Subject: Suction cleaner for above-ground pools

Hello,

We sell pools and accessories under our own brand through garden centres and DIY chains, and have everything made under contract. Our customers with above-ground pools want the floor cleaned without pushing a brush. We need a suction cleaner that wanders over the floor by itself, worked only by the pool's filter pump, with nothing electrical in the water. We expect to sell 30,000 a year.

The pools are up to 4.6 m across and 0.9 to 1.5 m deep, with a vinyl liner, chlorine and full sun. It should cover the floor within three hours and take sand, silt and grit up to 3 mm. If a fold of liner or a leaf blocks it, it must let go and keep some water flowing. The pumps move 6,000 litres an hour. Expect 0.15 bar of suction at the cleaner in work and up to 0.3 bar when blocked.

It must take our 6 m hose, whose push-on cuff has a 32 mm bore and grips over 25 to 30 mm. The hose floats and pulls the cleaner's end up with 0.07 to 0.18 N, depending on depth. It mustn't twist up. People haul the cleaner out by it, so allow for a 50 N pull, and for a 60 N knock on whatever leads near the floor.

Without hose it should fit a storage crate 500 x 300 x 400 mm high and weigh under 700 g. The owner should free a jam, and renew what rubs on the floor, with at most a screwdriver. It should look like a friendly sea animal, in blue and white.

We aim at 8 euros ex works, without hose. The maker will be a general plastics contractor with moulding, extrusion, blow moulding, thermoforming, printing, welding and assembly, and outside suppliers for metalwork, rubber, foam and fasteners.

Regards,
Product manager, pool range

# The design

**What the water and the hose ask**

6,000 l/h is 1.67 l/s, or 2.1 m/s in a 32 mm hose. That flow must carry the dirt and also move the cleaner. The hose pulls up with at most 0.18 N, which is little, but a cleaner under 700 g made mostly of plastic weighs little under water. The strength cases are 50 N along the hose, 60 N on the leading part and 0.3 bar of suction.

**Design decisions**

1. **Step by stopping water.** A turbine with wheels would have 15 kPa x 1.67 l/s = 25 W to draw on, but the cleaner needs only about 3 N at 47 mm/s, or 0.14 W. Gears, axles and wheels in grit don't fit an 8 euro cost. I use a rocking wedge, the flapper, that shuts two passages in turn. Each closure stops a column of water, and its shock pushes the leaning cleaner toward its hose. With a single passage, each closure would also stop the 4.8 kg of water in the hose and starve the pump.

2. **Lean the body at 45 degrees.** The spigot's tip is 406 mm up the body's axis.
   - At 60 degrees to the floor only half the shock acts forward, against 71%, and the height comes to about 390 mm of the 400 allowed.
   - At 30 degrees the hose gets a longer lever and would lift the cleaner (decision 7).
   - At 45 degrees the cleaner is 422 mm long and 330 mm high, which leaves room in the crate for a hose cuff.

3. **Extrude the two passages.** The body is 56 x 30 mm and 224 mm long, with 2.2 mm walls and a 2 mm web.
   - Each bore has about 564 mm², so water runs at 3.0 m/s and the column holds 0.126 kg. Stopping it gives 0.37 N s, of which 0.26 N s acts forward. At an estimated 12 strokes a second that is about 3 N.
   - A moulded body would need long cores. At 0.6 degrees of draft they would take 4.7 mm from a bore 25.6 mm high. A sawn extrusion has no draft and needs only a die, which serves the cost.
   - At 0.3 bar the 26 mm flats see less than 0.03 x 26² / 8 / (2.2² / 6) = 3 MPa, because the web props them in the middle.

4. **Let the flapper hang between the foot and the head.** The head has two seats in a V, each with a window of about 590 mm². The flapper swings 24 degrees between them.
   - At 0.15 bar a shut window gives 8.9 N at about 19 mm from the pivot, or 0.17 N m. That holds the flapper shut; the changing pressure of the water alone swings it back.
   - It is HDPE on a 4 mm stainless pin. At 0.3 bar the eye sees 18 N / (4 x 25.4 mm) = 0.18 MPa.
   - The pin sits in two cheeks of the foot, so the valve can be assembled in the open and then covered by the head.

5. **Keep a way open under the skirt.** A soft 250 mm skirt spreads the suction over the floor and turns freely on the foot, so walls can drag it round without stopping the cleaner.
   - Its 60 hollow pleats let water in at the rim, with room for grit of about 4 mm.
   - A plain soft disc could be sucked flat. Fifteen runners land after 1.5 mm of sag and hold the disc 8.3 mm off the floor.
   - The foot pad has eight notches 20 mm wide and 8 mm high, 1,280 mm² in all, so water enters at 1.3 m/s. Beyond them the way widens to about 14 mm or more, so that grit which enters can reach the hose.

6. **Let go of the liner.** Two ports of 18 x 6 mm, each less a 1.6 mm bar, open above the foot's deck behind soft flaps. At 0.3 bar they pass at most 0.6 x 197 mm² x 7.7 m/s, about 3,300 l/h. I estimate 3 kPa at the flaps in work, and that they open wide at 15 kPa.

7. **Put the ballast out in front.** I estimate 0.65 N of weight under water, acting through the foot's middle. The hose tips the cleaner about the far edge of the skirt, 116 mm behind that: 0.65 x 116 / 403 = 0.19 N.
   - At a 30 degree lean the same sum gives 0.16 N, which is too little.
   - The ballast is a 25 mm stainless ball (65 g, 0.56 N under water) on an arm, 115 mm ahead of the foot's middle. A 20 mm ball weighs 0.27 N less and would leave only 0.03 N.
   - In the foot's middle, about 130 g of steel would be needed for the same effect.
   - A foam float in the ball at the top helps to right a cleaner that lies on its back.
   - The bulb leads near the floor. A 60 N knock down on it bends the stem at the upper rib: 60 N x 35 mm / 105 mm³ = 20 MPa.

8. **Let the hose turn without a rubber seal.** The spigot snaps into an HDPE ring that runs in the neck with 0.25 mm of play. A polypropylene washer takes the inward thrust and seals; the neck's lip takes the outward pull. The neck twists off by 24 degrees for rinsing. At 50 N the junction's two 4 mm studs, which hold it, see 2 MPa in shear.

9. **Make the nose the animal.** A white nose with eyes and flippers covers the foot's hood. Arches under the flippers leave the relief ports open to the pool.

**How it is made, at 30,000 a year**

- ASA for the rigid pieces: it bears sun, and it can be cemented and welded. All are injection moulded except the body.
- TPU for skirt, pad and flaps; HDPE for flapper and ring; polypropylene for the washer. I avoid acetal because chlorine attacks it.
- Both halves of the ball come from one mould, and so do both halves of the float.
- The foot's holes for the head's screws and the pin are drilled and reamed in one jig, so that the pin's holes line up.
- The washer is die-cut from strip.
- Bought, all in 316 stainless: four ST3.5 x 13 collar screws of one size, a 4 x 32 pin and the 25 mm ball.
- There are no cables; the only line is the customer's hose.

**Putting it together**

1. Set the flapper between the cheeks, press in its pin and screw on the head.
2. Click the nose onto its pegs, screw it on from below and push in the relief flaps.
3. Cement the body to the head and the junction to the body.
4. Close the float and the ball round the junction; weld the ball and cement it to the body.
5. Weld the arm round its ballast and cement its stem into the head's ribs.
6. When the cement has set, lay in the washer. Snap spigot and ring together through the neck, and twist the neck on.
7. Stretch the skirt, then the pad, over the foot's lip.

Skirt and pad pull off by hand. A jam is freed through the mouth or, with pad and skirt off, by taking out four screws.

**Check against the brief**

- Worked by the pump alone, nothing electrical: met by the layout. The stepping at 6,000 l/h and 0.15 bar is to be tested.
- 0.3 bar when blocked: stresses in the body (3 MPa) and the flapper's eye (0.18 MPa) are low against yield at about 40 MPa for ASA and 25 MPa for HDPE; the joints are to be tested for leaks.
- Crate: met, 422 x 250 x 330 mm in 500 x 300 x 400 mm.
- Mass under 700 g: met by estimate, about 570 g.
- Hose cuff: met. The spigot has 28 mm beyond its flange, within the 25 to 30 mm asked, and its barbs are 32.8 mm across.
- Hose free to turn: the swivel allows it, but it isn't shown. Its friction under suction must be worked out against the hose's twist; friction with grit to be tested.
- Floor covered in three hours: to be tested. At an estimated 2.8 m/min and 250 mm width, one pass over 16.6 m² takes 24 minutes, but the path is random.
- Grit of 3 mm: met for clear height (about 4 mm at the rim, 8 mm at the pad). Jamming beside the flapper, where the gaps are about 1 mm, is to be tested.
- Blocked inlet: to be tested. The ports keep about half the flow at best. Letting go isn't shown: that flow takes the full 0.3 bar, which over the foot's 65.6 mm bell can hold the liner with 100 N. Larger ports must be worked out.
- Upright under the hose: to be tested. 0.19 N against 0.18 N is a thin margin, on an estimated weight and with the soft skirt taken as stiff. Both must be worked out, and the ballast enlarged if they fall short.
- 50 N pull and 60 N knock: low to moderate stresses, 2 MPa in the studs and 20 MPa in the stem against ASA's 40; the cuff's hold on the barbs, cement, welds and screw threads to be tested.
- Sun and chlorine: materials chosen for them; ageing to be tested.
- Service with a screwdriver: met for jams, skirt and pad. A worn flapper also needs its pin driven out, and the valve has no hatch.
- Looks and colours: colours met outside (the flapper within is black), looks open. Nose, body, foot and pad are white; head, ball, skirt and relief flaps are blue. A pale grey foot and pad or black flaps would show colours that the brief doesn't ask for, and only the pigments differ. The price is that a white pad shows dirt sooner. The eyes show the ends of the foot's pegs, white in a white nose, so only the shadow in their 3.6 mm holes marks them. A friendly face needs blue rings printed round them, which aren't in the model yet.
- 8 euros: not costed; material, moulds and assembly must be added up before release. The extruded body, the shared moulds, the single screw size and the drive without gears serve it.

Two more trade-offs: without its hose the cleaner can come to rest on its back, and the flippers make it about 120 mm deep when packed without its skirt, unless the nose is packed loose.

design.py (build123d, millimetres) builds the pieces and their assembly, and ends with product, the parts list, where each made piece names the folder of its shop programs. Its other words: bodies: what moves as one, the first standing still; joins: how the copies of a body hold; joints: a tree, each at 0 in the pose drawn; holds_by: the pair that keeps a setting, or hand, or load; stops: copies that meet at the end of a range; rolls: how it runs on the floor; order: each copy with the way it comes from, and how far; show: about six seconds of the product at work; along: threaded on before the wire is fixed; yearly: how many are made in a year; spec: the ratings, loads, sizes and flows of such a product; turn: leaves its place by turning. Part 1 of 2:

FILE: design.py
"""Suction pool cleaner with a flapper drive: the pool's pump draws water past a wedge that shuts two passages in turn."""
from functools import cache
from math import atan2, cos, hypot, pi, radians, sin, sqrt, tan

from build123d import *


WALL = 2.2
DRAFT = 1
CORE_DRAFT = 0.6
GLUE_GAP = 0.15
SLIP = 0.1  # play on each side of a seat that only locates
EASE = 0.3  # lead-in on small bores and pins
ROOT_R = 0.6  # inside corners

# The body's axis crosses the foot's axis at AXIS_Z. Names in _AT are stations along it;
# in its frame z runs up to the hose and +x is the underside.
LEAN = 45
AXIS_Z = 33

# Skirt
SKIRT_D = 250
SKIRT_PLAY, SKIRT_WALL = 0.6, 1.5
SKIRT_HUB_Z, SKIRT_HUB_H, SKIRT_HUB_D, SKIRT_HUB_RUN = 11.6, 2.5, 84, 5
DISC_D, DISC_Z, DISC_T = 150, 9.8, 2.5
DISC_STEP = 2
RIM_R, RIM_SLOPE = 116, 13
PLEATS = 60
PLEAT_R, PLEAT_FLANK, PLEAT_DEPTH = 2.3, 25, 11
PLEAT_KNEE, PLEAT_KNEE_Z, PLEAT_TIP_Z = 90, 12.7, 6.3
PLEAT_BEND_R, PLEAT_BEND = 15, 55
RUNNERS, RUNNER_FROM, RUNNER_TO, RUNNER_T = 15, 55, 87, 2
RUNNER_Z, RUNNER_RAKE = 1.5, 5

# Foot
HUB_D = 70
FOOT_Z, BELL_Z = 8, 14.5  # its rim and the roof of the intake over the floor
LIP_D, LIP_H, LIP_LEAD = 74, 1.8, 1.2
FLANGE_D, FLANGE_Z = 96, 14.5
FLANGE_T = 2.5
DECK_L, DECK_W, DECK_Z = 91, 78, 22
DECK_FRONT, DECK_FRONT_R = -41, 150  # cut back under the nose to let a driver by
STAY_T = 1.6
MOUTH_FRONT, MOUTH_REAR, MOUTH_W, MOUTH_R = -19, 31, 29.4, 6
POCKET_R = 2
THROAT_TOP, THROAT_BOTTOM, THROAT_W = -19.8, 20.8, 25.4
JOINT_AT, JOINT_T, JOINT_HALF = 17, 3.5, 28.6
BUTTRESS_X, BUTTRESS_W = 31.5, 20
CHEEK_GAP, CHEEK_EDGE_GAP = 0.15, 0.3
PORT_X, PORT_Z, PORT_L, PORT_H, PORT_R = 1, 25.3, 18, 6, 0.6
PORT_BAR_X = 5.5
PEG_SEAT_D, PEG_CATCH, PEG_RAMP, PEG_BORE, PEG_BORE_L = 7, 0.6, 25, 1.8, 3

# Relief flap
FLAP_T, FLAP_LAP, FLAP_PRELOAD, FLAP_GRIP = 2.2, 2, 1, 0.15
FLAP_CLIP_T, FLAP_HOOK_W, FLAP_HOOK_T, FLAP_HOOK_H, FLAP_CATCH = 4, 5, 2, 2.5, 1.2

# Foot pad
PAD_D, PAD_LIP_T, PAD_PILOT_T, PAD_PILOT_H = 82, 1.4, 2.2, 5
PAD_CHAMFER, PAD_DRAFT, PAD_PILOT_PLAY = 2, 3, 0.2
NOTCHES, NOTCH_WAY = 8, 20
TREAD_GAP, TREAD_GAP_R, TREAD_GAP_H = 2.6, 34.5, 6

# Screws: DIN 968 tapping screws with a collar
SCREW_D, SCREW_L, SCREW_PITCH = 3.5, 13, 1.3
SCREW_COLLAR_D, SCREW_COLLAR_T, SCREW_HEAD_D, SCREW_HEAD_H = 8.3, 0.9, 6.4, 2.6
PILOT_D, PILOT_DEPTHS, SCREW_HOLE_D, BOSS_D = 2.8, (12, 16), 3.9, 7.2
TOP_SCREW_X, TOP_BOSS_AT, BOTTOM_SCREW_X = -28, 8, 25.7
NOSE_SCREW_X, NOSE_SCREW_Y, NOSE_PILOT_DEPTH = -16, 22, 14.5

# Body
BODY_W, BODY_T, BODY_WALL, BODY_WEB = 56, 30, 2.2, 2
BODY_AT, BODY_L = 93, 224  # its end inside the ball
PLUG_L, PLUG_WALL, PLUG_LEAD = 13, 1.3, 0.4

# Head
SLEEVE_W, SLEEVE_T = BODY_W + 2 * SLIP, BODY_T + 2 * SLIP
BEAD_PROUD, BEAD_H = 1.5, 3
WEDGE_W, WEDGE_HALF, WEDGE_KNEE_AT = 38, 28, 27.5
WEDGE_TIP_HALF, WEDGE_TIP_AT, WEDGE_TIP_R, WEDGE_EDGE = 8, 81, 4, 1
TONGUE_W, TONGUE_HALF = 31.4, 27
SEAM_X, SEAM_AT, SEAM_R, SEAM_GAP = -9, 28.5, 135, 0.3
FIELD_BORDER, FIELD_AT, FIELD_END_AT, FIELD_DEPTH = 5.5, 33.5, 72, 1
FIELD_RIBS, FIELD_RIB_W = 8, 1.4
PIVOT_AT = 72
SEAT_R, SEAT_ANGLE, SEAT_T = 6.3, 23, 2
CHAMBER_HALF, CHAMBER_W = 24.8, 32.8
BORE_FLOOR_AT = 38
WINDOW_W, WINDOW_FROM, WINDOW_WIDEST, WINDOW_TO = 19, 3, 20, 38  # along the seat
RIBS, RIB_Z, RIB_PITCH, RIB_T, RIB_W = 3, 33, 13.5, 2.5, 29
RIB_TIP_X, RIB_L, RIB_EDGE = 64, 42, 0.7
RIB_WEB_T = 2
GATE_PAD_X, GATE_PAD_W, GATE_PAD_L = -32, 3, 6

# Flapper
SWING = 24
FLAPPER_W, FLAPPER_FACE, FLAPPER_L, FLAPPER_WALL = 24, 41.5, 45, 2.6
FLAPPER_HUB_D, FLAPPER_BOSS_D, FLAPPER_LAND, FLAPPER_EDGE = 11, 8.6, 3, 0.6
PIN_D, PIN_L, PIN_PLAY, PIN_HOLE_D, PIN_ENTRY_D = 4, 32, 0.6, 3.95, 4.05
FLAPPER_END_PLAY = 0.4

# Nose: x and z of its back along the middle and NOSE_SPAN to each side
NOSE_CROWN = [(-50, 18), (-48.5, 30), (-43.5, 41), (-35.5, 52.5), (-25, 62.5), (-12, 70), (6, 75)]
NOSE_FLANK = [(-40, 18), (-37, 30), (-32, 41), (-25.5, 52), (-18.5, 61.5), (-9, 69), (6, 74.5)]
NOSE_SPAN = 23
NOSE_W, NOSE_WAIST_Z, NOSE_DRAFT, NOSE_EDGE = 40.6, 45, 1.5, 3
NOSE_REAR, NOSE_REAR_DRAFT = 37.3, 3
NOSE_WAY = 37  # the slant on which it is pushed on
NOTCH_X, NOTCH_W, NOTCH_R = -12, 30, 1.5
EYE_X, EYE_Z, EYE_D = -10.5, 45.5, 3.6
ARCH_FRONT, ARCH_REAR, ARCH_SILL_Z, ARCH_SPRING_Z = -36, 10, 24, 31
ARCH_CROWN = [(-9, 42.5), (-2, 43), (7, 37)]
FIN_T, FIN_LOW_Z = 2.4, 22.3
FIN_ROOT_Y, FIN_TIP_Y = 16, 64
FIN_ROOT = [(-31, 19), (-27, 28), (-18, 38.5), (-4, 45), (10, 46.5), (26, 46.5)]
FIN_TIP = [(-33, 23), (-27, 23.5), (-18, 25), (-4, 27), (10, 27.5), (26, 27.5)]
FIN_LEADING = [(-30, 16), (-30, 36), (-28.5, 51), (-24.5, 61)]
FIN_OUTER = [(-24.5, 61), (-12, 53), (1, 50)]
FIN_TRAILING = [(1, 50), (-4, 39), (1, 27.5), (10, 23), (22, 19.5)]
FIN_CORNER_R, FIN_EDGE = 2.5, 0.9

# Weight arm: a flat strap whose back is an arc that runs into the bulb; the bulb's neck rises to its underside
BULB_D, BULB_X, BULB_AT = 35, 63.5, 99.5
BULB_NECK_D, BULB_NECK_R, BULB_NECK_ANGLE, BULB_NECK_FLARE = 16, 9, 103, 60
BULB_WALL, POCKET_DRAFT, POCKET_SKEW = 3, 15, 4
BALLAST_D, BALLAST_PLAY, CRADLE_T, CRADLE_TURN = 25, 0.3, 1.6, 40
STEM_X, STEM_T, STEM_W, STEM_END_AT = 33.5, 6, 21, 36
STEM_END_T, STEM_END_W = 3.6, 14
STEM_CROWN, STEM_EDGE = 0.3, 0.8
ARM_R, ARM_STEP, BULB_PROUD = 36, 12, 0.1
ARM_CROWNS = (0.3, 0.3, 0.4, 0.7, 1.4, 2.6, 4.2)  # of its back at each step round the bend: the creases run out in the bulb
DOWEL_D, DOWEL_L, DOWEL_PLAY, DOWEL_PLACES = 2, 2.5, 0.3, (2, 18)

# Junction of the two passages, inside the ball
FUNNEL_H, FUNNEL_W, STUB_BORE = 11, 28, 30.4
STOP_D = 39.4
NECK_AT, STUB_L, STOP_T = 338, 13, 2
STUB_PLAY = 0.2
STUD_D, STUD_Z, STUD_PLAY, BAYONET_TURN = 4, 5.6, 0.3, 24  # the neck's bayonet
CLICK_H, CLICK_W, CLICK_L = 0.5, 3.4, 2.6

# Ball: across, thick and along
BALL_AT, BALL_W, BALL_T, BALL_L, BALL_WALL = 319.5, 75, 54, 69, 2
COLLAR_AT, COLLAR_WALL, COLLAR_BLEND = 284, 1.6, 3
RINGS, RING_AT, RING_PITCH, RING_H, RING_W = 5, 306.5, 7, 1, 1.6
KEEL_T, SPINE_W = 2, 1.2
BALL_BOSS_X, BALL_BOSS_AT, BALL_BOSS_D, BULKHEAD_T = 26, 337.2, 4.6, 1.5
FLOAT_AT, FLOAT_PLAY = 304, 0.2

# Swivel
NECK_D, NECK_L, NECK_SHOULDER = 40, 36.5, 3
NECK_BORE, NECK_LIP_T, NECK_PLAY = 36, 2.8, 0.4
LUG_AT, LUG_L, LUG_W, LUG_TIP_W, LUG_H = 358, 13, 3.6, 2.5, 0.9
LUG_STEPS, LUG_STEP_PITCH, LUG_STEP_L, LUG_STEP_W, LUG_STEP_H = 2, 2.8, 1.8, 4.4, 0.5
JOURNAL_D, RUNNING_PLAY, END_PLAY = 30, 0.25, 0.6
SEAT_D, SEAT_BEAD, SEAT_BEAD_L, SEAT_LAND, SEAT_SHORT = 28.6, 0.9, 2.6, 0.5, 0.5
FINGERS, FINGER_GAP, FINGER_ROOT = 8, 2, 1.5
CATCH_PLAY = 0.3  # room past the fingers' hooks, so that they click behind the ring's step
WASHER_D, WASHER_BORE, WASHER_T = 35.4, 27.6, 1
HOSE_D, HOSE_GRIP = 32, 0.8  # bore of a 32 mm pool hose's push-on cuff, and how much the barbs stretch it
SPIGOT_AT, SPIGOT_L, SPIGOT_BORE, SPIGOT_TIP_D = 375.5, 30.5, 25, 30
SPIGOT_MOUTH = 26.8
SPIGOT_FLANGE_D, SPIGOT_FLANGE_T, SPIGOT_FLANGE_TAPER, SPIGOT_EDGE = 38, 2.5, 0.2, 0.8
HOSE_BARBS, HOSE_BARB_PITCH, HOSE_BARB_H, HOSE_BARB_L = 3, 7, 0.55, 0.5

BODY = Location((0, 0, AXIS_Z), (0, LEAN, 0))
LEVEL = BODY.inverse()
JUNCTION_AT = BODY_AT + BODY_L
WASHER_AT = NECK_AT + STUB_L
BULKHEAD_AT = NECK_AT - STOP_T - GLUE_GAP - BULKHEAD_T / 2
BELL_R = HUB_D / 2 - WALL
FLAP_SILL = PORT_Z - PORT_H / 2 - BELL_Z
FLAP_H = FLAP_SILL + PORT_H + FLAP_LAP
SOCKET_W = BOSS_D + 2 * EASE
HEAD_BOSSES = [(TOP_SCREW_X, TOP_BOSS_AT), (BOTTOM_SCREW_X, JOINT_AT)]
NOSE_BOSSES = [(NOSE_SCREW_X, side * NOSE_SCREW_Y) for side in (-1, 1)]
RING_FOOT_AT = WASHER_AT + WASHER_T
RING_L = NECK_AT + NECK_L - NECK_LIP_T - END_PLAY - RING_FOOT_AT
PLUG_W, PLUG_T = (size - 2 * (BODY_WALL + GLUE_GAP) for size in (BODY_W, BODY_T))
CLEAR_W, CLEAR_T = PLUG_W - 2 * PLUG_WALL, PLUG_T - 2 * PLUG_WALL
FAR = 200
LOW = (Align.CENTER, Align.CENTER, Align.MIN)


def slope(angle):
    return tan(radians(angle))


def station(at, x=0):
    """A place on the body's axis."""
    return BODY * Location((x, 0, at))


def upright(x, at):
    """A point of the body's middle plane as x and z over the floor."""
    point = station(at, x).position
    return point.X, point.Z


def beside(points, by):
    """The points of a curve moved to its right."""
    moved = []
    for k, (x, z) in enumerate(points):
        (x0, z0), (x1, z1) = points[max(k - 1, 0)], points[min(k + 1, len(points) - 1)]
        step = hypot(x1 - x0, z1 - z0)
        moved.append((x + by * (z1 - z0) / step, z - by * (x1 - x0) / step))
    return moved


def even_spline(points, closed=False):
    """A spline with one step from point to point, so that a loft joins like points."""
    return Edge.make_spline([Vector(p) for p in points], periodic=closed, parameters=list(range(len(points) + closed)))


def turned(points):
    """A closed outline of radii and heights, to be revolved; a third number rounds that corner."""
    with BuildSketch(Plane.XZ) as outline:
        with BuildLine():
            Polyline(*[point[:2] for point in points], close=True)
        make_face()
        for radius, height, corner in (point for point in points if len(point) == 3):
            fillet(outline.vertices().sort_by_distance((radius, height, 0))[0], corner)
    return outline.sketch


def annulus(radius, width):
    with BuildSketch() as ring:
        Circle(radius)
        Circle(radius - width, mode=Mode.SUBTRACT)
    return ring.sketch


def boss(length, d=BOSS_D):
    """A screw boss, with its free end at the origin."""
    with BuildPart(mode=Mode.PRIVATE) as part:
        Cone(d / 2, d / 2 + length * slope(CORE_DRAFT), length, align=LOW)
    return part.part


def pilot_hole(depth):
    """The cored hole in which a screw forms its thread, with a lead-in."""
    radius = PILOT_D / 2
    with BuildPart(mode=Mode.PRIVATE) as part:
        revolve(turned([(0, 0), (SCREW_D / 2, 0), (radius + SLIP / 2, 2 * EASE), (radius + SLIP / 2 - depth * slope(CORE_DRAFT), depth), (0, depth)]))
    return part.part


def slab(width, at, draft):
    """All that lies within a width across the cleaner, which narrows upward by the draft."""
    with BuildPart() as part:
        with BuildSketch(Plane.YZ):
            low, high = (width / 2 + (at - z) * slope(draft) for z in (-FAR, FAR))
            Polygon((-low, -FAR), (low, -FAR), (high, FAR), (-high, FAR), align=None)
        extrude(amount=FAR, both=True)
    return part.part


# ---------------------------------------------------------------- skirt and foot


def rim_z(radius):
    """Height of the underside of the skirt's cone."""
    return (RIM_R - radius) * slope(RIM_SLOPE)


SKIRT_HOLE_R = HUB_D / 2 + SKIRT_PLAY
SKIRT_BLANK_R = SKIRT_D / 2 + 8
SKIRT_TOP = [
    (SKIRT_HOLE_R, SKIRT_HUB_Z + SKIRT_HUB_H - LIP_LEAD),  # lead-in for the foot's lip
    (SKIRT_HOLE_R + LIP_LEAD, SKIRT_HUB_Z + SKIRT_HUB_H),
    (SKIRT_HUB_D / 2, SKIRT_HUB_Z + SKIRT_HUB_H),
    (SKIRT_HUB_D / 2 + SKIRT_HUB_RUN, DISC_Z + DISC_T),
    (DISC_D / 2, DISC_Z + DISC_T),
    (DISC_D / 2 + DISC_STEP, rim_z(DISC_D / 2 + DISC_STEP) + SKIRT_WALL),
    (SKIRT_BLANK_R, rim_z(SKIRT_BLANK_R) + SKIRT_WALL),
]


@cache
def pleat(inset):
    """One pleat's ridge, smaller all round by the inset; it curls down into the cone at its inner end."""
    fall = atan2(PLEAT_KNEE_Z - PLEAT_TIP_Z, SKIRT_D / 2 - PLEAT_KNEE)
    knee = Plane((PLEAT_KNEE, 0, PLEAT_KNEE_Z), (0, 1, 0), (cos(fall), 0, -sin(fall)))
    radius = PLEAT_R - inset
    x, y = radius * cos(radians(PLEAT_FLANK)), radius * sin(radians(PLEAT_FLANK)) - PLEAT_R
    foot = x + (PLEAT_DEPTH + y) * slope(PLEAT_FLANK)
    sink = SKIRT_WALL / 2 - inset
    with BuildPart() as part:
        with BuildSketch(knee) as section:
            with BuildLine():
                ThreePointArc((-x, y), (0, -inset), (x, y))
                Polyline((x, y), (foot, -PLEAT_DEPTH), (-foot, -PLEAT_DEPTH), (-x, y))
            make_face()
        extrude(section.sketch, SKIRT_BLANK_R - PLEAT_KNEE - 2)
        revolve(section.sketch, Axis(knee.from_local_coords((0, -PLEAT_BEND_R)), (0, -1, 0)), PLEAT_BEND)
        revolve(turned([(0, -PLEAT_DEPTH), (FAR / 1.4, -PLEAT_DEPTH), (FAR / 1.4, rim_z(FAR / 1.4) + sink), (DISC_D / 2, rim_z(DISC_D / 2) + sink), (0, rim_z(DISC_D / 2) + sink)]), mode=Mode.SUBTRACT)
    return part.part


def ring_of(sector, count):
    """A sector patterned round Z and knitted into one solid."""
    skin = [face for face in sector.faces() if face.geom_type != GeomType.PLANE or abs(face.normal_at().Y) < 0.99]
    return Solid(Shell([face.rotate(Axis.Z, 360 * k / count) for k in range(count) for face in skin]))


def runner():
    """A fin under the disc. Suction draws it down onto the floor, where it keeps the way to the foot open."""
    brim = DISC_D / 2 + DISC_STEP
    with BuildPart() as part:
        with BuildSketch(Plane.XZ):
            with BuildLine():
                root = [(RUNNER_FROM, DISC_Z + DISC_T / 2), (DISC_D / 2, DISC_Z + DISC_T / 2), *[(r, rim_z(r) + SKIRT_WALL / 2) for r in (brim, RUNNER_TO)]]
                Polyline(*root, (RUNNER_TO - RUNNER_RAKE, RUNNER_Z), (RUNNER_FROM + RUNNER_RAKE, RUNNER_Z), close=True)
            make_face()
        extrude(amount=RUNNER_T, both=True)
        add(slab(RUNNER_T, DISC_Z, -DRAFT), mode=Mode.INTERSECT)
    return part.part


@cache
def make_skirt():
    underside = [
        (SKIRT_BLANK_R, rim_z(SKIRT_BLANK_R)),
        (DISC_D / 2 + DISC_STEP / 2, rim_z(DISC_D / 2 + DISC_STEP / 2)),
        (DISC_D / 2 - DISC_STEP / 2, DISC_Z),
        (SKIRT_HUB_D / 2 + SKIRT_HUB_RUN, DISC_Z),
        (SKIRT_HUB_D / 2, SKIRT_HUB_Z),
        (SKIRT_HOLE_R, SKIRT_HUB_Z),
    ]
    ridge, hollow, one_runner = pleat(0), pleat(SKIRT_WALL), runner()
    pitch, edge = 360 / PLEATS, RIM_R + 1
    with BuildPart() as sector:
        revolve(turned(SKIRT_TOP + underside).rotate(Axis.Z, -pitch / 2), revolution_arc=pitch)
        add(ridge)
        add(hollow, mode=Mode.SUBTRACT)
        # the rim is cut on a slant, so that the crests ride up over steps and drains
        trim = turned([(0, 0), (edge, 0), (edge + 3 * (SKIRT_D / 2 - edge), 3 * PLEAT_TIP_Z), (0, 3 * PLEAT_TIP_Z)])
        revolve(trim.rotate(Axis.Z, 180), mode=Mode.INTERSECT)
    with BuildPart() as part:
        add(ring_of(sector.part, PLEATS))
        with PolarLocations(0, RUNNERS, pitch / 2):
            add(one_runner)
    return part.part


def vee(radius, half, bottom=0):
    """The valve chamber seen from the side: two seats that touch a circle about the pivot."""
    x, z = radius * cos(radians(SEAT_ANGLE)), PIVOT_AT + radius * sin(radians(SEAT_ANGLE))
    knee = z - (half - x) / slope(SEAT_ANGLE)
    foot = half + (knee - bottom) * slope(CORE_DRAFT)
    with BuildSketch(Plane.XZ) as outline:
        with BuildLine():
            ThreePointArc((-x, z), (0, PIVOT_AT + radius), (x, z))
            Polyline((x, z), (half, knee), (foot, bottom), (-foot, bottom), (-half, knee), (-x, z))
        make_face()
    return outline.sketch


def flange(length, width, z):
    """An oval flange that thins toward its sides, for the draft of the split mould."""
    with BuildPart() as part:
        with BuildSketch(Plane.XZ):
            with Locations((0, z + FLANGE_T / 2)):
                Rectangle(length + 10, FLANGE_T)
        extrude(amount=width / 2 + 1, both=True, taper=CORE_DRAFT)
        with BuildSketch(Plane.XY.offset(z - 1)):
            Circle(length / 2) if length == width else Ellipse(length / 2, width / 2)
        extrude(amount=FLANGE_T + 2, mode=Mode.INTERSECT)
    return part.part


@cache
def foot_hollows():
    """The bell behind the rim, the mouth up to the roof and the joint plate, and the pockets that core the hub."""
    crown = BELL_R - (BELL_Z - FOOT_Z) * slope(DRAFT)
    with BuildPart() as part:
        with BuildSketch(Plane.XY.offset(BELL_Z)):
            with Locations(((MOUTH_FRONT + MOUTH_REAR) / 2, 0)):
                RectangleRounded(MOUTH_REAR - MOUTH_FRONT, MOUTH_W, MOUTH_R)
        extrude(amount=FAR / 3, taper=CORE_DRAFT)
        with Locations(station(JOINT_AT - JOINT_T, THROAT_TOP)):
            Box(FAR, FAR, FAR, align=(Align.MIN, Align.CENTER, Align.MAX), mode=Mode.INTERSECT)
        revolve(turned([(0, FOOT_Z), (BELL_R + EASE, FOOT_Z), (BELL_R, FOOT_Z + EASE), (crown, BELL_Z), (0, BELL_Z)]))
        with BuildSketch(Plane.XY.offset(BELL_Z)) as pockets:
            Circle(crown)
            with Locations((MOUTH_FRONT - WALL, 0)):
                Rectangle(HUB_D, MOUTH_W + 2 * WALL, align=(Align.MIN, Align.CENTER), mode=Mode.SUBTRACT)
            with GridLocations(0, MOUTH_W + WALL, 1, 2):
                Rectangle(HUB_D, WALL, mode=Mode.SUBTRACT)
            fillet(pockets.vertices(), POCKET_R)
        extrude(amount=DECK_Z - FLANGE_T - BELL_Z, taper=DRAFT)
        # a slot through the deck under each port, for the relief flap's hook
        with BuildSketch(Plane.XY.offset(BELL_Z)):
            way = FLAP_HOOK_T + FLAP_CATCH + 2 * EASE
            with Locations((PORT_X, 0)), GridLocations(0, MOUTH_W + 2 * WALL + way, 1, 2):
                Rectangle(FLAP_HOOK_W + 2 * (EASE + SLIP), way)
        extrude(amount=FLAP_SILL, taper=DRAFT)
    return part.part


@cache
def foot_throat():
    """The opening in the joint plate and the room between the cheeks."""
    between = slab(THROAT_W, AXIS_Z, -CORE_DRAFT)
    with BuildPart() as part:
        with BuildSketch(Plane(station(JOINT_AT - JOINT_T))):
            with Locations(((THROAT_TOP + THROAT_BOTTOM) / 2, 0)):
                Rectangle(THROAT_BOTTOM - THROAT_TOP, CHAMBER_W)
        extrude(amount=JOINT_T)
        with Locations(station(JOINT_AT)):
            Box(2 * BUTTRESS_X, CHAMBER_W, FAR / 2, align=LOW)
        add(between, mode=Mode.INTERSECT)
    return part.part


@cache
def foot_socket():
    """The channel in the lug that takes the head's upper boss."""
    with BuildPart() as part:
        with BuildSketch(Plane(station(TOP_BOSS_AT, TOP_SCREW_X - SOCKET_W / 2))):
            SlotOverall(2 * SOCKET_W, SOCKET_W)
        extrude(amount=JOINT_AT - TOP_BOSS_AT, taper=-DRAFT)
    return part.part


@cache
def foot_moulding():
    front, roof, under, over = MOUTH_FRONT - WALL, THROAT_TOP - WALL, JOINT_AT - JOINT_T, JOINT_AT + 1
    eave = AXIS_Z + front - roof / sin(radians(LEAN))
    sides = slab(CHAMBER_W - 2 * CHEEK_GAP, PIVOT_AT, CORE_DRAFT).moved(BODY)
    guard, oval = flange(FLANGE_D, FLANGE_D, FLANGE_Z), flange(DECK_L, DECK_W, DECK_Z - FLANGE_T)
    hollows = [foot_hollows(), foot_throat(), foot_socket()]
    nose_inside, peg_r = NOSE_W / 2 - WALL, EYE_D / 2 - SLIP
    with BuildPart() as deck:
        with Locations((DECK_FRONT + DECK_FRONT_R, 0, DECK_Z)):
            Cylinder(DECK_FRONT_R, DECK_Z)
        add(oval, mode=Mode.INTERSECT)
    with BuildPart() as peg:
        Cylinder(peg_r, nose_inside + PEG_CATCH, align=LOW)
        split(bisect_by=Plane(Location((-peg_r, 0, nose_inside - SLIP), (0, -PEG_RAMP, 0))), keep=Keep.BOTTOM)
        with Locations((0, 0, nose_inside + PEG_CATCH - PEG_BORE_L)):
            Cylinder(PEG_BORE / 2, PEG_BORE_L, align=LOW, mode=Mode.SUBTRACT)
        mirror(about=Plane.XY)
    with BuildPart() as part:
        # hood over the mouth, closed by the plate that the head is screwed to
        with BuildSketch(Plane.XZ):
            with BuildLine():
                ear = [upright(x, at) for x, at in ((roof, under), (-JOINT_HALF, under), (-JOINT_HALF, over), (JOINT_HALF, over))]
                Polyline((front, DECK_Z - 2), (front, eave), *ear, (ear[-1][0], DECK_Z - 2), close=True)
            make_face()
        extrude(amount=CHAMBER_W / 2 + 2, both=True, taper=CORE_DRAFT)
        # a buttress behind the lower screw
        with BuildSketch(Plane.XZ):
            with BuildLine():
                (x0, z0), (x1, z1) = upright(BOTTOM_SCREW_X, over), upright(BUTTRESS_X, over)
                Polyline((x0, z0), (x1, z1), (x1, DECK_Z - 2), (x0, DECK_Z - 2), close=True)
            make_face()
        extrude(amount=BUTTRESS_W / 2, both=True, taper=CORE_DRAFT)
        # lug for the upper screw, far enough out for a driver to pass the flange
        with BuildSketch(Plane.XZ):
            with BuildLine():
                edge, seat = TOP_SCREW_X - SCREW_COLLAR_D / 2 - EASE, TOP_BOSS_AT - JOINT_T
                Polyline(*[upright(x, at) for x, at in ((roof + 1, seat), (edge, seat), (edge, TOP_BOSS_AT), (1 - JOINT_HALF, over), (roof + 1, over))], close=True)
            make_face()
        extrude(amount=SOCKET_W / 2 + WALL, both=True, taper=CORE_DRAFT)
        split(bisect_by=Plane(station(JOINT_AT)), keep=Keep.BOTTOM)
        # two cheeks reach up into the head and carry the flapper's pin
        lost = THROAT_W / 2 * slope(CORE_DRAFT)
        extrude(vee(SEAT_R - CHEEK_EDGE_GAP + lost, CHAMBER_HALF - CHEEK_GAP + lost, JOINT_AT - 1).moved(BODY), CHAMBER_W / 2 + 2, both=True, taper=CORE_DRAFT)
        add(sides, mode=Mode.INTERSECT)
        # hub that the skirt turns on, and the lip for the pad
        hub, lip = HUB_D / 2, LIP_D / 2
        revolve(turned([(0, FOOT_Z), (lip - LIP_LEAD, FOOT_Z), (lip, FOOT_Z + LIP_LEAD), (lip, FOOT_Z + LIP_H - SLIP), (hub, FOOT_Z + LIP_H), (hub, DECK_Z - 1), (0, DECK_Z - 1)]))
        add([guard, deck.part])
        with Locations((0, 0, FLANGE_Z + 1)):
            Box(STAY_T, DECK_W - 1, DECK_Z - FLANGE_Z - 2, align=LOW)
        # level seats for the nose's two bosses
        with BuildSketch(Plane.XY.offset(DECK_Z - 1)):
            with Locations((NOSE_SCREW_X, 0)):
                SlotOverall(2 * NOSE_SCREW_Y + BOSS_D, BOSS_D, rotation=90)
        extrude(amount=1)
        # pegs, ramped toward the nose, click into its eyes and set it for its screws
        with Locations(Location((EYE_X, 0, EYE_Z), (90, 0, -NOSE_WAY))):
            Cylinder(PEG_SEAT_D / 2, 2 * (nose_inside - CHEEK_GAP))
            Cylinder(PEG_BORE / 2, NOSE_W, mode=Mode.SUBTRACT)
            add(peg)
        add(hollows, mode=Mode.SUBTRACT)
        with Locations(*[(x, y, DECK_Z) for x, y in NOSE_BOSSES]):
            Cylinder(SCREW_HOLE_D / 2, 2 * FLANGE_T, mode=Mode.SUBTRACT)
        # relief ports
        with BuildSketch(Plane.XZ):
            with Locations((PORT_X, PORT_Z)):
                RectangleRounded(PORT_L, PORT_H, PORT_R)
            with Locations((PORT_BAR_X, DECK_Z)):
                Rectangle(STAY_T, 4 * PORT_H, mode=Mode.SUBTRACT)
        extrude(amount=CHAMBER_W, both=True, mode=Mode.SUBTRACT)
    return part.part


@cache
def make_foot():
    moulding = foot_moulding()
    with BuildPart() as part:
        add(moulding)
        # the head's screws pass through drilled holes
        with Locations(*[station(at - JOINT_T, x) for x, at in HEAD_BOSSES]):
            Cylinder(SCREW_HOLE_D / 2, JOINT_T, align=LOW, mode=Mode.SUBTRACT)
        # two holes reamed in line: the flapper's pin slips through the near cheek and is pressed into the far one, which leaves the flapper its end play
        with Locations(station(PIVOT_AT) * Rotation(90, 0, 0)):
            Cylinder(PIN_HOLE_D / 2, FAR, mode=Mode.SUBTRACT)
            Cylinder(PIN_ENTRY_D / 2, FAR, align=LOW, mode=Mode.SUBTRACT)
    return part.part


@cache
def make_relief_flap():
    """The blue leaf behind a port, 85 Shore A. It leans on the wall and stays shut at working suction; when the liner or a leaf seals the intake, it opens and keeps the flapper beating.
    The origin is the inner edge of the wall that it clips on, and +y is outward."""
    leg, sill = DECK_Z - FLANGE_T - BELL_Z - EASE, FLAP_SILL + 2 * SLIP
    shank, tip = WALL + 2 * SLIP, sill + FLAP_HOOK_H
    with BuildPart() as part:
        with BuildSketch(Plane.YZ) as section:
            with BuildLine():
                Polyline(
                    (0, 0), (FLAP_PRELOAD, FLAP_H), (FLAP_PRELOAD - FLAP_T, FLAP_H), (-FLAP_T, -FLAP_CLIP_T), (WALL + FLAP_CLIP_T, -FLAP_CLIP_T),
                    (WALL + FLAP_CLIP_T - EASE, leg), (WALL + 2 * EASE, leg), (WALL - FLAP_GRIP, leg - 1.5), (WALL, 0), close=True,
                )
            make_face()
            fillet(section.vertices().group_by(Axis.Y)[0], FLAP_T / 2)
        extrude(amount=PORT_L / 2 + FLAP_LAP, both=True)
        # a hook rises from the clip through the deck and drops over the sill from outside; the opening leaf presses it further on
        with BuildSketch(Plane.YZ):
            with BuildLine():
                Polyline(
                    (shank, 0), (shank + FLAP_HOOK_T, 0), (shank + FLAP_HOOK_T, tip), (shank + EASE, tip),
                    (shank - FLAP_CATCH, sill + 2 * EASE), (shank - FLAP_CATCH, sill), (shank, sill), close=True,
                )
            make_face()
        extrude(amount=FLAP_HOOK_W / 2, both=True)
    return part.part


@cache
def make_foot_pad():
    """A soft ring on lugs. The notches between them are as high as the foot's rim and don't narrow, and it fits at any angle."""
    groove, rim, pilot = FOOT_Z + LIP_H, PAD_D / 2, BELL_R - PAD_PILOT_PLAY
    top, hub, lip, bore = groove + PAD_LIP_T, HUB_D / 2 + SLIP, LIP_D / 2 + SLIP, pilot - PAD_PILOT_T
    notch = slab(NOTCH_WAY, FOOT_Z, PAD_DRAFT)
    with BuildPart() as ways:
        Box(2 * PAD_D, 2 * NOTCH_WAY, 2 * FOOT_Z)
        add(notch, mode=Mode.INTERSECT)
    with BuildPart() as part:
        lean = slope(PAD_DRAFT)
        revolve(turned([
            (bore + FOOT_Z * lean, 0), (rim - PAD_CHAMFER - FOOT_Z * lean, 0), (rim - (FOOT_Z - PAD_CHAMFER) * lean, PAD_CHAMFER), (rim, FOOT_Z), (rim - (top - FOOT_Z) * lean, top),
            # its lip rides over the foot's on a lead-in, and the skirt rests on it
            (hub + LIP_LEAD, top), (hub, groove + EASE + SLIP), (hub, groove), (lip, groove), (lip, FOOT_Z),
            # the pilot enters the foot first and ties the lugs' inner ends
            (pilot, FOOT_Z), (pilot - PAD_PILOT_H * lean, FOOT_Z + PAD_PILOT_H - 2 * EASE), (pilot - PAD_PILOT_H * lean - 2 * EASE, FOOT_Z + PAD_PILOT_H), (bore + PAD_PILOT_H * lean, FOOT_Z + PAD_PILOT_H), (bore, FOOT_Z),
        ]))
        with PolarLocations(0, NOTCHES // 2, 0, 180):
            add(ways, mode=Mode.SUBTRACT)
        # a groove parts each lug into two ridges
        with BuildSketch():
            with PolarLocations(rim, NOTCHES, 180 / NOTCHES):
                SlotOverall(2 * (rim - TREAD_GAP_R), TREAD_GAP)
        extrude(amount=TREAD_GAP_H, taper=PAD_DRAFT, mode=Mode.SUBTRACT)
    return part.part


# ---------------------------------------------------------------- head and flapper


def seam(grow=0):
    """The disc whose edge is the seam between nose and head, in the body's frame."""
    with BuildSketch(Plane.XZ) as outline:
        with Locations((SEAM_X, SEAM_AT - SEAM_R)):
            Circle(SEAM_R + grow)
    return outline.sketch


def seat_plane(side):
    """A seat: x runs down it from beside the pivot, z points into its passage."""
    c, s = cos(radians(SEAT_ANGLE)), sin(radians(SEAT_ANGLE))
    return Plane((side * SEAT_R * c, 0, PIVOT_AT + SEAT_R * s), (side * s, 0, -c), (side * c, 0, s))


@cache
def head_chamber():
    """The valve chamber, with the two screw bosses that stand in its walls and their pilot holes."""
    sides = slab(CHAMBER_W, PIVOT_AT, CORE_DRAFT)
    with BuildPart() as part:
        extrude(vee(SEAT_R, CHAMBER_HALF), CHAMBER_W, both=True)
        add(sides, mode=Mode.INTERSECT)
        for (x, at), depth in zip(HEAD_BOSSES, PILOT_DEPTHS):
            with Locations((x, 0, at)):
                add(boss(BORE_FLOOR_AT - at, BOSS_D - EASE), mode=Mode.SUBTRACT)
                add(pilot_hole(depth))
    return part.part


@cache
def head_bores():
    """The two passages, down to the backs of the seats."""
    top = BODY_AT + PLUG_L
    with BuildPart() as part:
        with BuildSketch(Plane.XY.offset(top)):
            SlotOverall(CLEAR_W, CLEAR_T)
            Rectangle(BODY_WEB - 0.4, BODY_T + 1, mode=Mode.SUBTRACT)
        extrude(amount=top - BORE_FLOOR_AT, dir=(0, 0, -1), taper=CORE_DRAFT)
        extrude(vee(SEAT_R + SEAT_T, BODY_W / 2), BODY_T, both=True, mode=Mode.SUBTRACT)
    return part.part


@cache
def head_window(side):
    """The window in a seat; the ledge round it stops the flapper and seals on it."""
    with BuildPart() as part:
        with BuildSketch(seat_plane(side).offset(-0.2)):
            with Locations((WINDOW_WIDEST, 0)):
                Ellipse(WINDOW_TO - WINDOW_WIDEST, WINDOW_W / 2)
                Rectangle(WINDOW_WIDEST - WINDOW_FROM, WINDOW_W, align=(Align.MAX, Align.CENTER))
        extrude(amount=SEAT_T + 0.4)
    return part.part


def rib_underside_at(number, x):
    """The station at which the underside of a rib, counted from the lowest, crosses a line along the body."""
    return (RIB_Z + number * RIB_PITCH - RIB_T / 2 - AXIS_Z) / cos(radians(LEAN)) + x * slope(LEAN)


@cache
def stem_slot():
    """The way of the weight arm's stem through the two upper ribs. Cemented in, the stem ties them into a frame that bears a knock on the bulb."""
    return stem(rib_underside_at(1, STEM_X) - 2 - BULB_AT, BODY_AT + RIB_T - BULB_AT, GLUE_GAP).moved(Location((BULB_X, 0, BULB_AT)))


def rib():
    """One of the three level ribs under the head, with its tip at the origin."""
    with BuildPart() as part:
        with BuildSketch(Plane.XZ):
            Rectangle(2 * RIB_L + 4, RIB_T)
        extrude(amount=RIB_W / 2 + 1, both=True, taper=DRAFT)
        with BuildSketch():
            with Locations((-RIB_W / 2, 0)):
                Circle(RIB_W / 2)
                Rectangle(RIB_L - RIB_W / 2, RIB_W, align=(Align.MAX, Align.CENTER))
        extrude(amount=RIB_T, both=True, mode=Mode.INTERSECT)
        fillet([e for e in part.edges() if abs(e.center().Y) > 1 and abs(e.center().Z) > RIB_T / 4 and e.center().X > 1 - RIB_L], RIB_EDGE)
    return part.part


def plug(lead_up):
    """A thin nozzle that is cemented into the body's end, slit for its web; z = 0 is the body's end."""
    with BuildPart() as part:
        with BuildSketch():
            SlotOverall(PLUG_W + SLIP, PLUG_T + SLIP)
        extrude(amount=PLUG_L, dir=(0, 0, lead_up), taper=CORE_DRAFT)
        chamfer(part.faces().sort_by(Axis.Z)[-1 if lead_up > 0 else 0].edges(), PLUG_LEAD)
        with BuildSketch(Plane.XZ):
            root, mouth = BODY_WEB / 2 + GLUE_GAP, BODY_WEB / 2 + GLUE_GAP + PLUG_LEAD
            with BuildLine():
                Polyline((-root, 0), (root, 0), (mouth, lead_up * PLUG_L), (-mouth, lead_up * PLUG_L), close=True)
            make_face()
        extrude(amount=BODY_T, both=True, mode=Mode.SUBTRACT)
    return part.part


@cache
def make_head():
    flank = (WEDGE_HALF - WEDGE_TIP_HALF) / (WEDGE_TIP_AT - WEDGE_KNEE_AT)
    field_half = lambda at: WEDGE_HALF - (at - WEDGE_KNEE_AT) * flank - FIELD_BORDER
    one_rib, nozzle, slot = rib(), plug(1), stem_slot()
    hollows = [head_chamber(), head_bores(), head_window(1), head_window(-1)]
    notch = nose_notch(2 * SEAM_GAP).moved(LEVEL)
    with BuildPart() as point:
        # the wedge's upper flank runs on into the nose's notch
        with BuildSketch(Plane.XZ):
            Polygon((-CHAMBER_HALF, WEDGE_KNEE_AT + 1), (-WEDGE_HALF + flank, WEDGE_KNEE_AT + 1), (-WEDGE_HALF - WEDGE_KNEE_AT * flank, 0), (-CHAMBER_HALF, 0), align=None)
        extrude(amount=NOTCH_W / 2, both=True, taper=DRAFT)
        add(notch, mode=Mode.INTERSECT)
    with BuildPart() as part:
        # wedge round the valve chamber
        with BuildSketch(Plane.XZ) as wedge:
            right = [(WEDGE_HALF, JOINT_AT), (WEDGE_HALF, WEDGE_KNEE_AT), (WEDGE_TIP_HALF, WEDGE_TIP_AT)]
            Polygon(*right, *[(-x, z) for x, z in reversed(right)], align=None)
            fillet(wedge.vertices().group_by(Axis.Y)[-1], WEDGE_TIP_R)
        extrude(amount=WEDGE_W / 2, both=True, taper=DRAFT)
        fillet([e for f in part.faces().filter_by(Plane.XZ) for e in f.edges() if e.center().Z > JOINT_AT + 1], WEDGE_EDGE)
        extrude(seam(SEAM_GAP), WEDGE_W, both=True, mode=Mode.SUBTRACT)
        # sunk field with its ribs, on each side
        with BuildSketch(Plane.XZ.offset(WEDGE_W / 2), mode=Mode.PRIVATE) as field:
            right = [(field_half(at), at) for at in (WEDGE_KNEE_AT, FIELD_END_AT)]
            Polygon(*right, *[(-x, z) for x, z in reversed(right)], align=None)
            pitch = (FIELD_END_AT - FIELD_AT + FIELD_RIB_W) / (FIELD_RIBS + 1)
            with Locations((SEAM_X, SEAM_AT - SEAM_R)):
                sill = SEAM_R + FIELD_AT - SEAM_AT
                Circle(sill, mode=Mode.SUBTRACT)
                for k in range(1, FIELD_RIBS + 1):
                    add(annulus(sill + k * pitch, FIELD_RIB_W), mode=Mode.SUBTRACT)
        grooves = extrude(field.sketch, -FIELD_DEPTH, mode=Mode.SUBTRACT)
        mirror(grooves, Plane.XZ, mode=Mode.SUBTRACT)
        # tongues that run under the nose to the foot's plate
        with BuildSketch(Plane.XZ):
            with Locations((0, JOINT_AT - 1)):
                Rectangle(2 * TONGUE_HALF, SEAM_AT - JOINT_AT + 2, align=(Align.CENTER, Align.MIN))
        extrude(amount=TONGUE_W / 2, both=True, taper=DRAFT)
        add(point)
        # sleeve, its bead and the nozzle for the body
        with BuildSketch(Plane.XY.offset(JOINT_AT)):
            SlotOverall(SLEEVE_W, SLEEVE_T)
        extrude(amount=BODY_AT - BEAD_H - JOINT_AT)
        with BuildSketch(Plane.XY.offset(BODY_AT - BEAD_H)):
            SlotOverall(SLEEVE_W, SLEEVE_T)
        with BuildSketch(Plane.XY.offset(BODY_AT - BEAD_H / 2), Plane.XY.offset(BODY_AT)):
            SlotOverall(BODY_W + 2 * BEAD_PROUD, BODY_T + 2 * BEAD_PROUD)
        loft(ruled=True)
        with Locations((0, 0, BODY_AT)):
            add(nozzle)
        # three level ribs hold the weight arm
        with Locations(*[LEVEL * Location((RIB_TIP_X + k * RIB_PITCH, 0, RIB_Z + k * RIB_PITCH)) for k in range(RIBS)]):
            add(one_rib)
        # a web under the sleeve ties the roots of the upper two
        with BuildSketch(Plane.XZ):
            corners = [(x, rib_underside_at(k, x) + RIB_T / 2) for k, x in ((1, SLEEVE_W / 2 - 1), (1, STEM_X - 1), (RIBS - 1, STEM_X - 1), (RIBS - 1, SLEEVE_W / 2 - 1))]
            Polygon(*corners, align=None)
        extrude(amount=RIB_WEB_T / 2, both=True)
        split(bisect_by=Plane.XY.offset(JOINT_AT))
        # screw bosses: the upper one reaches down into the foot's lug, the lower one runs up into the lowest rib
        for (x, at), end in zip(HEAD_BOSSES, (JOINT_AT + EASE, rib_underside_at(0, SLEEVE_W / 2) + RIB_T)):
            with Locations((x, 0, at)):
                add(boss(end - at))
        # a pad for the gate, under the nose
        with Locations((GATE_PAD_X, 0, JOINT_AT)):
            Box(GATE_PAD_W / 2, GATE_PAD_W, GATE_PAD_L, align=(Align.MIN, Align.CENTER, Align.MAX))
        for hollow in (slot, *hollows):
            add(hollow, mode=Mode.SUBTRACT)
    return part.part


def flapper_outline(inset):
    half = radians(SEAT_ANGLE - SWING / 2)
    face = lambda down, out: ((out - inset) * cos(half) + down * sin(half), (out - inset) * sin(half) - down * cos(half))
    # the heel stands off the seat by the eye's play: the tip lands first, and suction draws the rest down
    right = [(FLAPPER_LAND / 2, inset - FLAPPER_L), face(FLAPPER_FACE - inset, SEAT_R), face(1, SEAT_R - PIN_PLAY / 2)]
    with BuildSketch(Plane.XZ) as outline:
        with BuildLine():
            Polyline(*[(-x, z) for x, z in reversed(right)], *right)
            ThreePointArc(right[-1], (0, FLAPPER_HUB_D / 2 - inset), (-right[-1][0], right[-1][1]))
        make_face()
        if inset:
            Circle(FLAPPER_BOSS_D / 2, mode=Mode.SUBTRACT)
        fillet([v for v in outline.vertices() if abs(v.X) > FLAPPER_LAND and (inset or v.Y < -FLAPPER_FACE / 2)], FLAPPER_EDGE)
    return outline.sketch


FLAPPER_HUB_L = THROAT_W + 2 * (upright(0, PIVOT_AT)[1] - FLAPPER_BOSS_D / 2 - AXIS_Z) * slope(CORE_DRAFT) - FLAPPER_END_PLAY


@cache
def flapper_moulding():
    """The wedge that rocks between the two seats, cored from both sides. The ends of its hub keep its sides off the cheeks."""
    side = flapper_outline(FLAPPER_WALL).moved(Location((0, FLAPPER_W / 2, 0)))
    with BuildPart() as pockets:
        extrude(side, (FLAPPER_W - FLAPPER_WALL) / 2, taper=CORE_DRAFT)
        fillet(pockets.faces().sort_by(Axis.Y)[0].edges(), EASE)
        mirror(about=Plane.XZ)
    with BuildPart() as part:
        extrude(flapper_outline(0), FLAPPER_W / 2, both=True, taper=CORE_DRAFT)
        add(pockets, mode=Mode.SUBTRACT)
        Cylinder(FLAPPER_BOSS_D / 2 - 2 * SLIP, FLAPPER_HUB_L, rotation=(90, 0, 0))
    return part.part


@cache
def make_flapper():
    moulding, eye = flapper_moulding(), (PIN_D + PIN_PLAY) / 2
    with BuildPart() as part:
        add(moulding)
        # the eye is drilled straight, so that it bears on its whole length
        with Locations(Location((0, -FLAPPER_HUB_L / 2, 0), (90, 0, 0)), Location((0, FLAPPER_HUB_L / 2, 0), (-90, 0, 0))):
            CounterSinkHole(eye, eye + EASE, FLAPPER_HUB_L, 90)
    return part.part


def make_flapper_pin():
    with BuildPart() as part:
        Cylinder(PIN_D / 2, PIN_L, align=LOW)
        chamfer(part.edges().filter_by(GeomType.CIRCLE), PIN_D / 10)
    return part.part


def make_screw():
    with BuildPart() as part:
        Cylinder(SCREW_HEAD_D / 2, SCREW_HEAD_H, align=LOW)
        fillet(part.edges().sort_by(Axis.Z)[-1], SCREW_HEAD_H / 2)
        Cylinder(SCREW_COLLAR_D / 2, SCREW_COLLAR_T, align=LOW)
        revolve(turned([(0, 0), (SCREW_D / 2, 0), (SCREW_D / 2, 0.8 * SCREW_D - SCREW_L), (SCREW_D / 10, -SCREW_L), (0, -SCREW_L)]))
        with BuildSketch(Plane.XY.offset(SCREW_HEAD_H)):
            with PolarLocations(0, 2, 0, 180):
                Rectangle(SCREW_D, SCREW_D / 4)
        extrude(amount=-SCREW_HEAD_H * 0.6, mode=Mode.SUBTRACT)
    return part.part


# ---------------------------------------------------------------- nose


def across(y):
    """The upright plane at y, with the cleaner's x and z."""
    return Plane.XZ.offset(-y)


@cache
def nose_hull(inset):
    """The nose's crowned back between its drafted sides, smaller all round by the inset."""
    sides = slab(NOSE_W - 2 * inset, NOSE_WAIST_Z, NOSE_DRAFT)
    with BuildPart() as part:
        for y, back in ((-NOSE_SPAN, NOSE_FLANK), (0, NOSE_CROWN), (NOSE_SPAN, NOSE_FLANK)):
            points = beside(back, inset)
            with BuildSketch(across(y)):
                with BuildLine():
                    add(even_spline(points))
                    Polyline(points[-1], (FAR / 4 + inset, points[-1][1]), (FAR / 4 + inset, points[0][1] - 1), points[0])
                make_face()
        loft()
        add(sides, mode=Mode.INTERSECT)
        shoulders = [f.edges().sort_by(lambda e: e.center().Z - e.center().X)[-1] for f in part.faces() if abs(f.normal_at().Y) > 0.99]
        fillet(shoulders, NOSE_EDGE - inset)
    return part.part


def fin_band(y, line):
    with BuildSketch(across(y)) as band:
        top, bottom = beside(line, -FIN_T / 2), beside(line, FIN_T / 2)
        with BuildLine():
            for points in (top, bottom):
                add(even_spline(points))
            Line(top[0], bottom[0])
            Line(top[-1], bottom[-1])
        make_face()
    return band.sketch


@cache
def fin():
    """A flipper: arched at its root, nearly flat at its tip."""
    with BuildPart() as part:
        loft([fin_band(FIN_ROOT_Y, FIN_ROOT), fin_band(FIN_TIP_Y, FIN_TIP)], ruled=True)
        with BuildSketch(Plane.XY.offset(FIN_LOW_Z)) as plan:
            with BuildLine():
                for points in (FIN_LEADING, FIN_OUTER, FIN_TRAILING):
                    Spline(*points)
                Polyline(FIN_TRAILING[-1], (FIN_TRAILING[-1][0], FIN_ROOT_Y - 1), (FIN_LEADING[0][0], FIN_ROOT_Y - 1), FIN_LEADING[0])
            make_face()
            fillet(plan.vertices().sort_by(Axis.Y)[-2:], FIN_CORNER_R)
        extrude(amount=NOSE_WAIST_Z, dir=(0, 0, 1), mode=Mode.INTERSECT)
        fillet([edge for edge in part.faces().sort_by(SortBy.AREA)[-1].edges() if edge.center().Y > NOSE_W / 2 - 1], FIN_EDGE)
    return part.part


@cache
def nose_limit():
    """What lies over the foot's deck and ahead of the head."""
    with BuildPart() as part:
        extrude(seam().moved(BODY), FAR / 2, both=True)
        with BuildSketch(Plane.XZ):
            Polygon((-FAR, DECK_Z), (NOSE_REAR, DECK_Z), (NOSE_REAR - (FAR - DECK_Z) * slope(NOSE_REAR_DRAFT), FAR), (-FAR, FAR), align=None)
        extrude(amount=FAR, both=True, mode=Mode.INTERSECT)
    return part.part


@cache
def nose_notch(gap=0):
    """The V in the nose's back, in which the head shows."""
    with BuildPart() as part:
        with BuildSketch(Plane.XY.offset(NOSE_WAIST_Z + 10)) as outline:
            Polygon(*[(x + gap, y) for x, y in ((NOTCH_X, 0), (-NOTCH_X / 3, -NOTCH_W * 2 / 3), (-NOTCH_X / 3, NOTCH_W * 2 / 3))], align=None)
            Rectangle(FAR, NOTCH_W - gap, mode=Mode.INTERSECT)
            fillet(outline.vertices().sort_by(Axis.X)[0], NOTCH_R)
        extrude(amount=NOSE_WAIST_Z / 2, dir=(0, 0, 1))
    return part.part

@cache
def nose_arch():
    """The window under each flipper, through which the relief port draws."""
    under_fin = beside(FIN_ROOT, FIN_T / 4)
    with BuildPart() as part:
        with BuildSketch(across(FIN_ROOT_Y - 4)):
            with BuildLine():
                Polyline(under_fin[1], (under_fin[0][0] + 2, ARCH_SILL_Z), (ARCH_FRONT + 2, ARCH_SILL_Z), (ARCH_FRONT - 1, DECK_Z - 1), (ARCH_REAR + 0.3, DECK_Z - 1), (ARCH_REAR, ARCH_SPRING_Z))
                Spline(*under_fin[1:3], *ARCH_CROWN, (ARCH_REAR, ARCH_SPRING_Z))
            make_face()
        extrude(amount=FIN_ROOT_Y, dir=(0, 1, 0))
        mirror(about=Plane.XZ)
    return part.part


@cache
def nose_boss():
    """A screw boss under a flipper, which takes a knock on it straight into the deck."""
    with BuildPart() as under_fin:
        for y, line in ((FIN_ROOT_Y, FIN_ROOT), (FIN_TIP_Y, FIN_TIP)):
            with BuildSketch(across(y)):
                with BuildLine():
                    add(even_spline(line))
                    Polyline(line[-1], (line[-1][0], 0), (line[0][0], 0), line[0])
                make_face()
        loft(ruled=True)
    with BuildPart() as part:
        with Locations((NOSE_SCREW_X, NOSE_SCREW_Y, DECK_Z)):
            add(boss(NOSE_WAIST_Z - DECK_Z))
            add(pilot_hole(NOSE_PILOT_DEPTH), mode=Mode.SUBTRACT)
        add(under_fin, mode=Mode.INTERSECT)
    return part.part


@cache
def make_nose():
    hull, room, flipper, limit, notch, arch = nose_hull(0), nose_hull(WALL), fin(), nose_limit(), nose_notch(), nose_arch()
    waist, post = slab(NOSE_W, NOSE_WAIST_Z, -CORE_DRAFT), nose_boss()
    with BuildPart() as tuck:
        # behind the arch the sides lean in below the flippers, to draw from under them
        with Locations((ARCH_CROWN[1][0], 0, NOSE_WAIST_Z)):
            Box(FAR, FAR, FAR, align=(Align.MIN, Align.CENTER, Align.MAX))
        add(waist, mode=Mode.SUBTRACT)
    with BuildPart() as part:
        add(hull)
        add(tuck, mode=Mode.SUBTRACT)
        add(arch, mode=Mode.SUBTRACT)
        for piece in (flipper, post):
            add(piece)
            mirror(piece, Plane.XZ)
        add(room, mode=Mode.SUBTRACT)
        add(limit, mode=Mode.INTERSECT)
        add(notch, mode=Mode.SUBTRACT)
        with Locations((EYE_X, 0, EYE_Z)):
            Cylinder(EYE_D / 2, NOSE_W + 2, rotation=(90, 0, 0), mode=Mode.SUBTRACT)
    return part.part


# ---------------------------------------------------------------- weight arm, about the bulb's centre

ARM_BACK = STEM_X - BULB_X
ARM_KNEE = -sqrt((ARM_R - BULB_D / 2 + BULB_PROUD) ** 2 - (ARM_R + ARM_BACK) ** 2)
ARM_BEND = Axis((ARM_BACK + ARM_R, 0, ARM_KNEE), (0, 1, 0))


def strap(place, thick, wide, crown=STEM_CROWN):
    """The strap's section, with the middle of its back at a place; x runs toward its underside."""
    with BuildSketch(place) as section:
        with BuildLine():
            back = ThreePointArc((crown, -wide / 2), (0, 0), (crown, wide / 2))
            under = ThreePointArc((thick - STEM_CROWN, wide / 2), (thick, 0), (thick - STEM_CROWN, -wide / 2))
            Line(back @ 1, under @ 0)
            Line(under @ 1, back @ 0)
        make_face()
        fillet(section.vertices(), STEM_EDGE)
    return section.sketch


def stem_sizes(z):
    """The stem's back, thickness and width; it tapers from the knee to its end."""
    slim = (ARM_KNEE - z) / (ARM_KNEE + BULB_AT - STEM_END_AT)
    thick = STEM_T - (STEM_T - STEM_END_T) * slim
    return ARM_BACK + STEM_T - thick, thick, STEM_W - (STEM_W - STEM_END_W) * slim


def stem(low, high, grow=0):
    """The stem between two heights, larger all round by grow."""
    sections = [strap(Plane(origin=(back - grow, 0, z)), thick + 2 * grow, wide + 2 * grow) for z in (low, high) for back, thick, wide in [stem_sizes(z)]]
    with BuildPart(mode=Mode.PRIVATE) as part:
        loft(sections)
    return part.part


def bulb_and_neck():
    """The bulb, and the neck that flares into the strap's underside."""
    radius, off = BULB_D / 2, BULB_NECK_D / 2 + BULB_NECK_R
    centre = Vector(off, sqrt((radius + BULB_NECK_R) ** 2 - off**2))
    shoulder, end = centre.normalized() * radius, centre + Vector(-BULB_NECK_R, 0).rotate(Axis.Z, -BULB_NECK_FLARE)
    with BuildPart() as pear:
        with BuildSketch(Plane.XZ):
            with BuildLine():
                ThreePointArc((0, -radius), (radius, 0), shoulder)
                RadiusArc(shoulder, end, BULB_NECK_R)
                Polyline(end, (0, end.Y), (0, -radius))
            make_face()
        revolve()
    with BuildPart() as part:
        add(pear.part.rotate(Axis.Y, -BULB_NECK_ANGLE))
        with BuildSketch(Plane(origin=(ARM_BACK + STEM_T - 1, 0, ARM_KNEE)), mode=Mode.PRIVATE) as behind:
            Rectangle(BULB_D, BULB_D, align=(Align.MAX, Align.CENTER))
        revolve(behind.sketch.rotate(ARM_BEND, -ARM_STEP), ARM_BEND, 4 * ARM_STEP + 2, mode=Mode.SUBTRACT)
    return part.part


@cache
def arm_hollow():
    """The bulb's hollow, and the pocket that cores its neck and the strap's root."""
    depth = BULB_NECK_D / 2 - BULB_WALL
    with BuildPart() as part:
        with BuildSketch(Plane.XZ):
            with Locations((ARM_BEND.position.X, ARM_KNEE)):
                Circle(ARM_R - WALL)
            with Locations(Rotation(0, 0, BULB_NECK_ANGLE) * Location((-depth, BULB_D / 4)) * Rotation(0, 0, POCKET_SKEW)):
                Rectangle(BULB_D, BULB_D, align=(Align.MIN, Align.MIN), mode=Mode.INTERSECT)
        extrude(amount=depth, both=True, taper=POCKET_DRAFT)
        Sphere(BULB_D / 2 - BULB_WALL, rotation=(90, 0, 0))
    return part.part


@cache
def arm_half():
    bend = [strap(Plane(origin=(ARM_BACK, 0, ARM_KNEE)), STEM_T, STEM_W, crown).rotate(ARM_BEND, k * ARM_STEP) for k, crown in enumerate(ARM_CROWNS)]
    shank, bulb, hollow = stem(STEM_END_AT - BULB_AT, ARM_KNEE), bulb_and_neck(), arm_hollow()
    with BuildPart() as cradle:
        # two crossed ribs hold the ballast in the middle of the bulb
        with BuildSketch(Plane.XZ):
            with PolarLocations(0, 2, CRADLE_TURN, 180):
                Rectangle(BULB_D, CRADLE_T)
        extrude(amount=BULB_D / 2, taper=-CORE_DRAFT)
        Sphere((BULB_D - BULB_WALL) / 2, mode=Mode.INTERSECT, rotation=(0, -BULB_NECK_ANGLE, 0))
        Sphere((BALLAST_D + BALLAST_PLAY) / 2, mode=Mode.SUBTRACT, rotation=(0, -BULB_NECK_ANGLE, 0))
    with BuildPart() as part:
        loft(bend)
        add([shank, bulb])
        # the stem's end stands on the lowest rib
        split(bisect_by=Plane(Location((-BULB_X, 0, -BULB_AT)) * LEVEL * Location((0, 0, RIB_Z + RIB_T / 2 + SLIP))))
        split(bisect_by=Plane.XZ)
        add(hollow, mode=Mode.SUBTRACT)
        add(cradle)
    return part.part


def arm_dowels():
    return [Location((back + thick / 2, 0, z), (90, 0, 0)) for z in (ARM_KNEE - below for below in DOWEL_PLACES) for back, thick, _ in [stem_sizes(z)]]


@cache
def make_arm_near():
    half = arm_half()
    with BuildPart() as part:
        add(half)
        with Locations(*arm_dowels()):
            Cylinder(DOWEL_D / 2, 2 * DOWEL_L)
    return part.part


@cache
def make_arm_far():
    half = arm_half()
    with BuildPart() as part:
        mirror(half, Plane.XZ)
        with Locations(*arm_dowels()):
            Cylinder((DOWEL_D + DOWEL_PLAY) / 2, 2 * DOWEL_L + 1, mode=Mode.SUBTRACT)
    return part.part


def make_ballast():
    with BuildPart() as part:
        Sphere(BALLAST_D / 2)
    return part.part


# ---------------------------------------------------------------- body, junction, ball and swivel


@cache
def make_body():
    with BuildPart() as part:
        with BuildSketch():
            SlotOverall(BODY_W, BODY_T)
            SlotOverall(BODY_W - 2 * BODY_WALL, BODY_T - 2 * BODY_WALL, mode=Mode.SUBTRACT)
            Rectangle(BODY_WEB, BODY_T - BODY_WALL)
        extrude(amount=BODY_L)
    return part.part


@cache
def funnel(grow, top):
    """The passage that narrows from the body's section to a throat and opens to the round neck at top, larger all round by grow."""
    shrink = 2 * PLUG_L * slope(CORE_DRAFT)
    with BuildPart() as part:
        with BuildSketch():
            SlotOverall(CLEAR_W - shrink + 2 * grow, CLEAR_T - shrink + 2 * grow)
        with BuildSketch(Plane.XY.offset(FUNNEL_H)):
            SlotOverall(FUNNEL_W + 2 * grow, CLEAR_T - 2 * shrink + 2 * grow)
        loft()
        with BuildSketch(Plane.XY.offset(FUNNEL_H)):
            SlotOverall(FUNNEL_W + 2 * grow, CLEAR_T - 2 * shrink + 2 * grow)
        with BuildSketch(Plane.XY.offset(top)):
            mouth = STUB_BORE - 2 * (EASE - grow)
            SlotOverall(mouth, mouth - 0.4)
        loft()
    return part.part
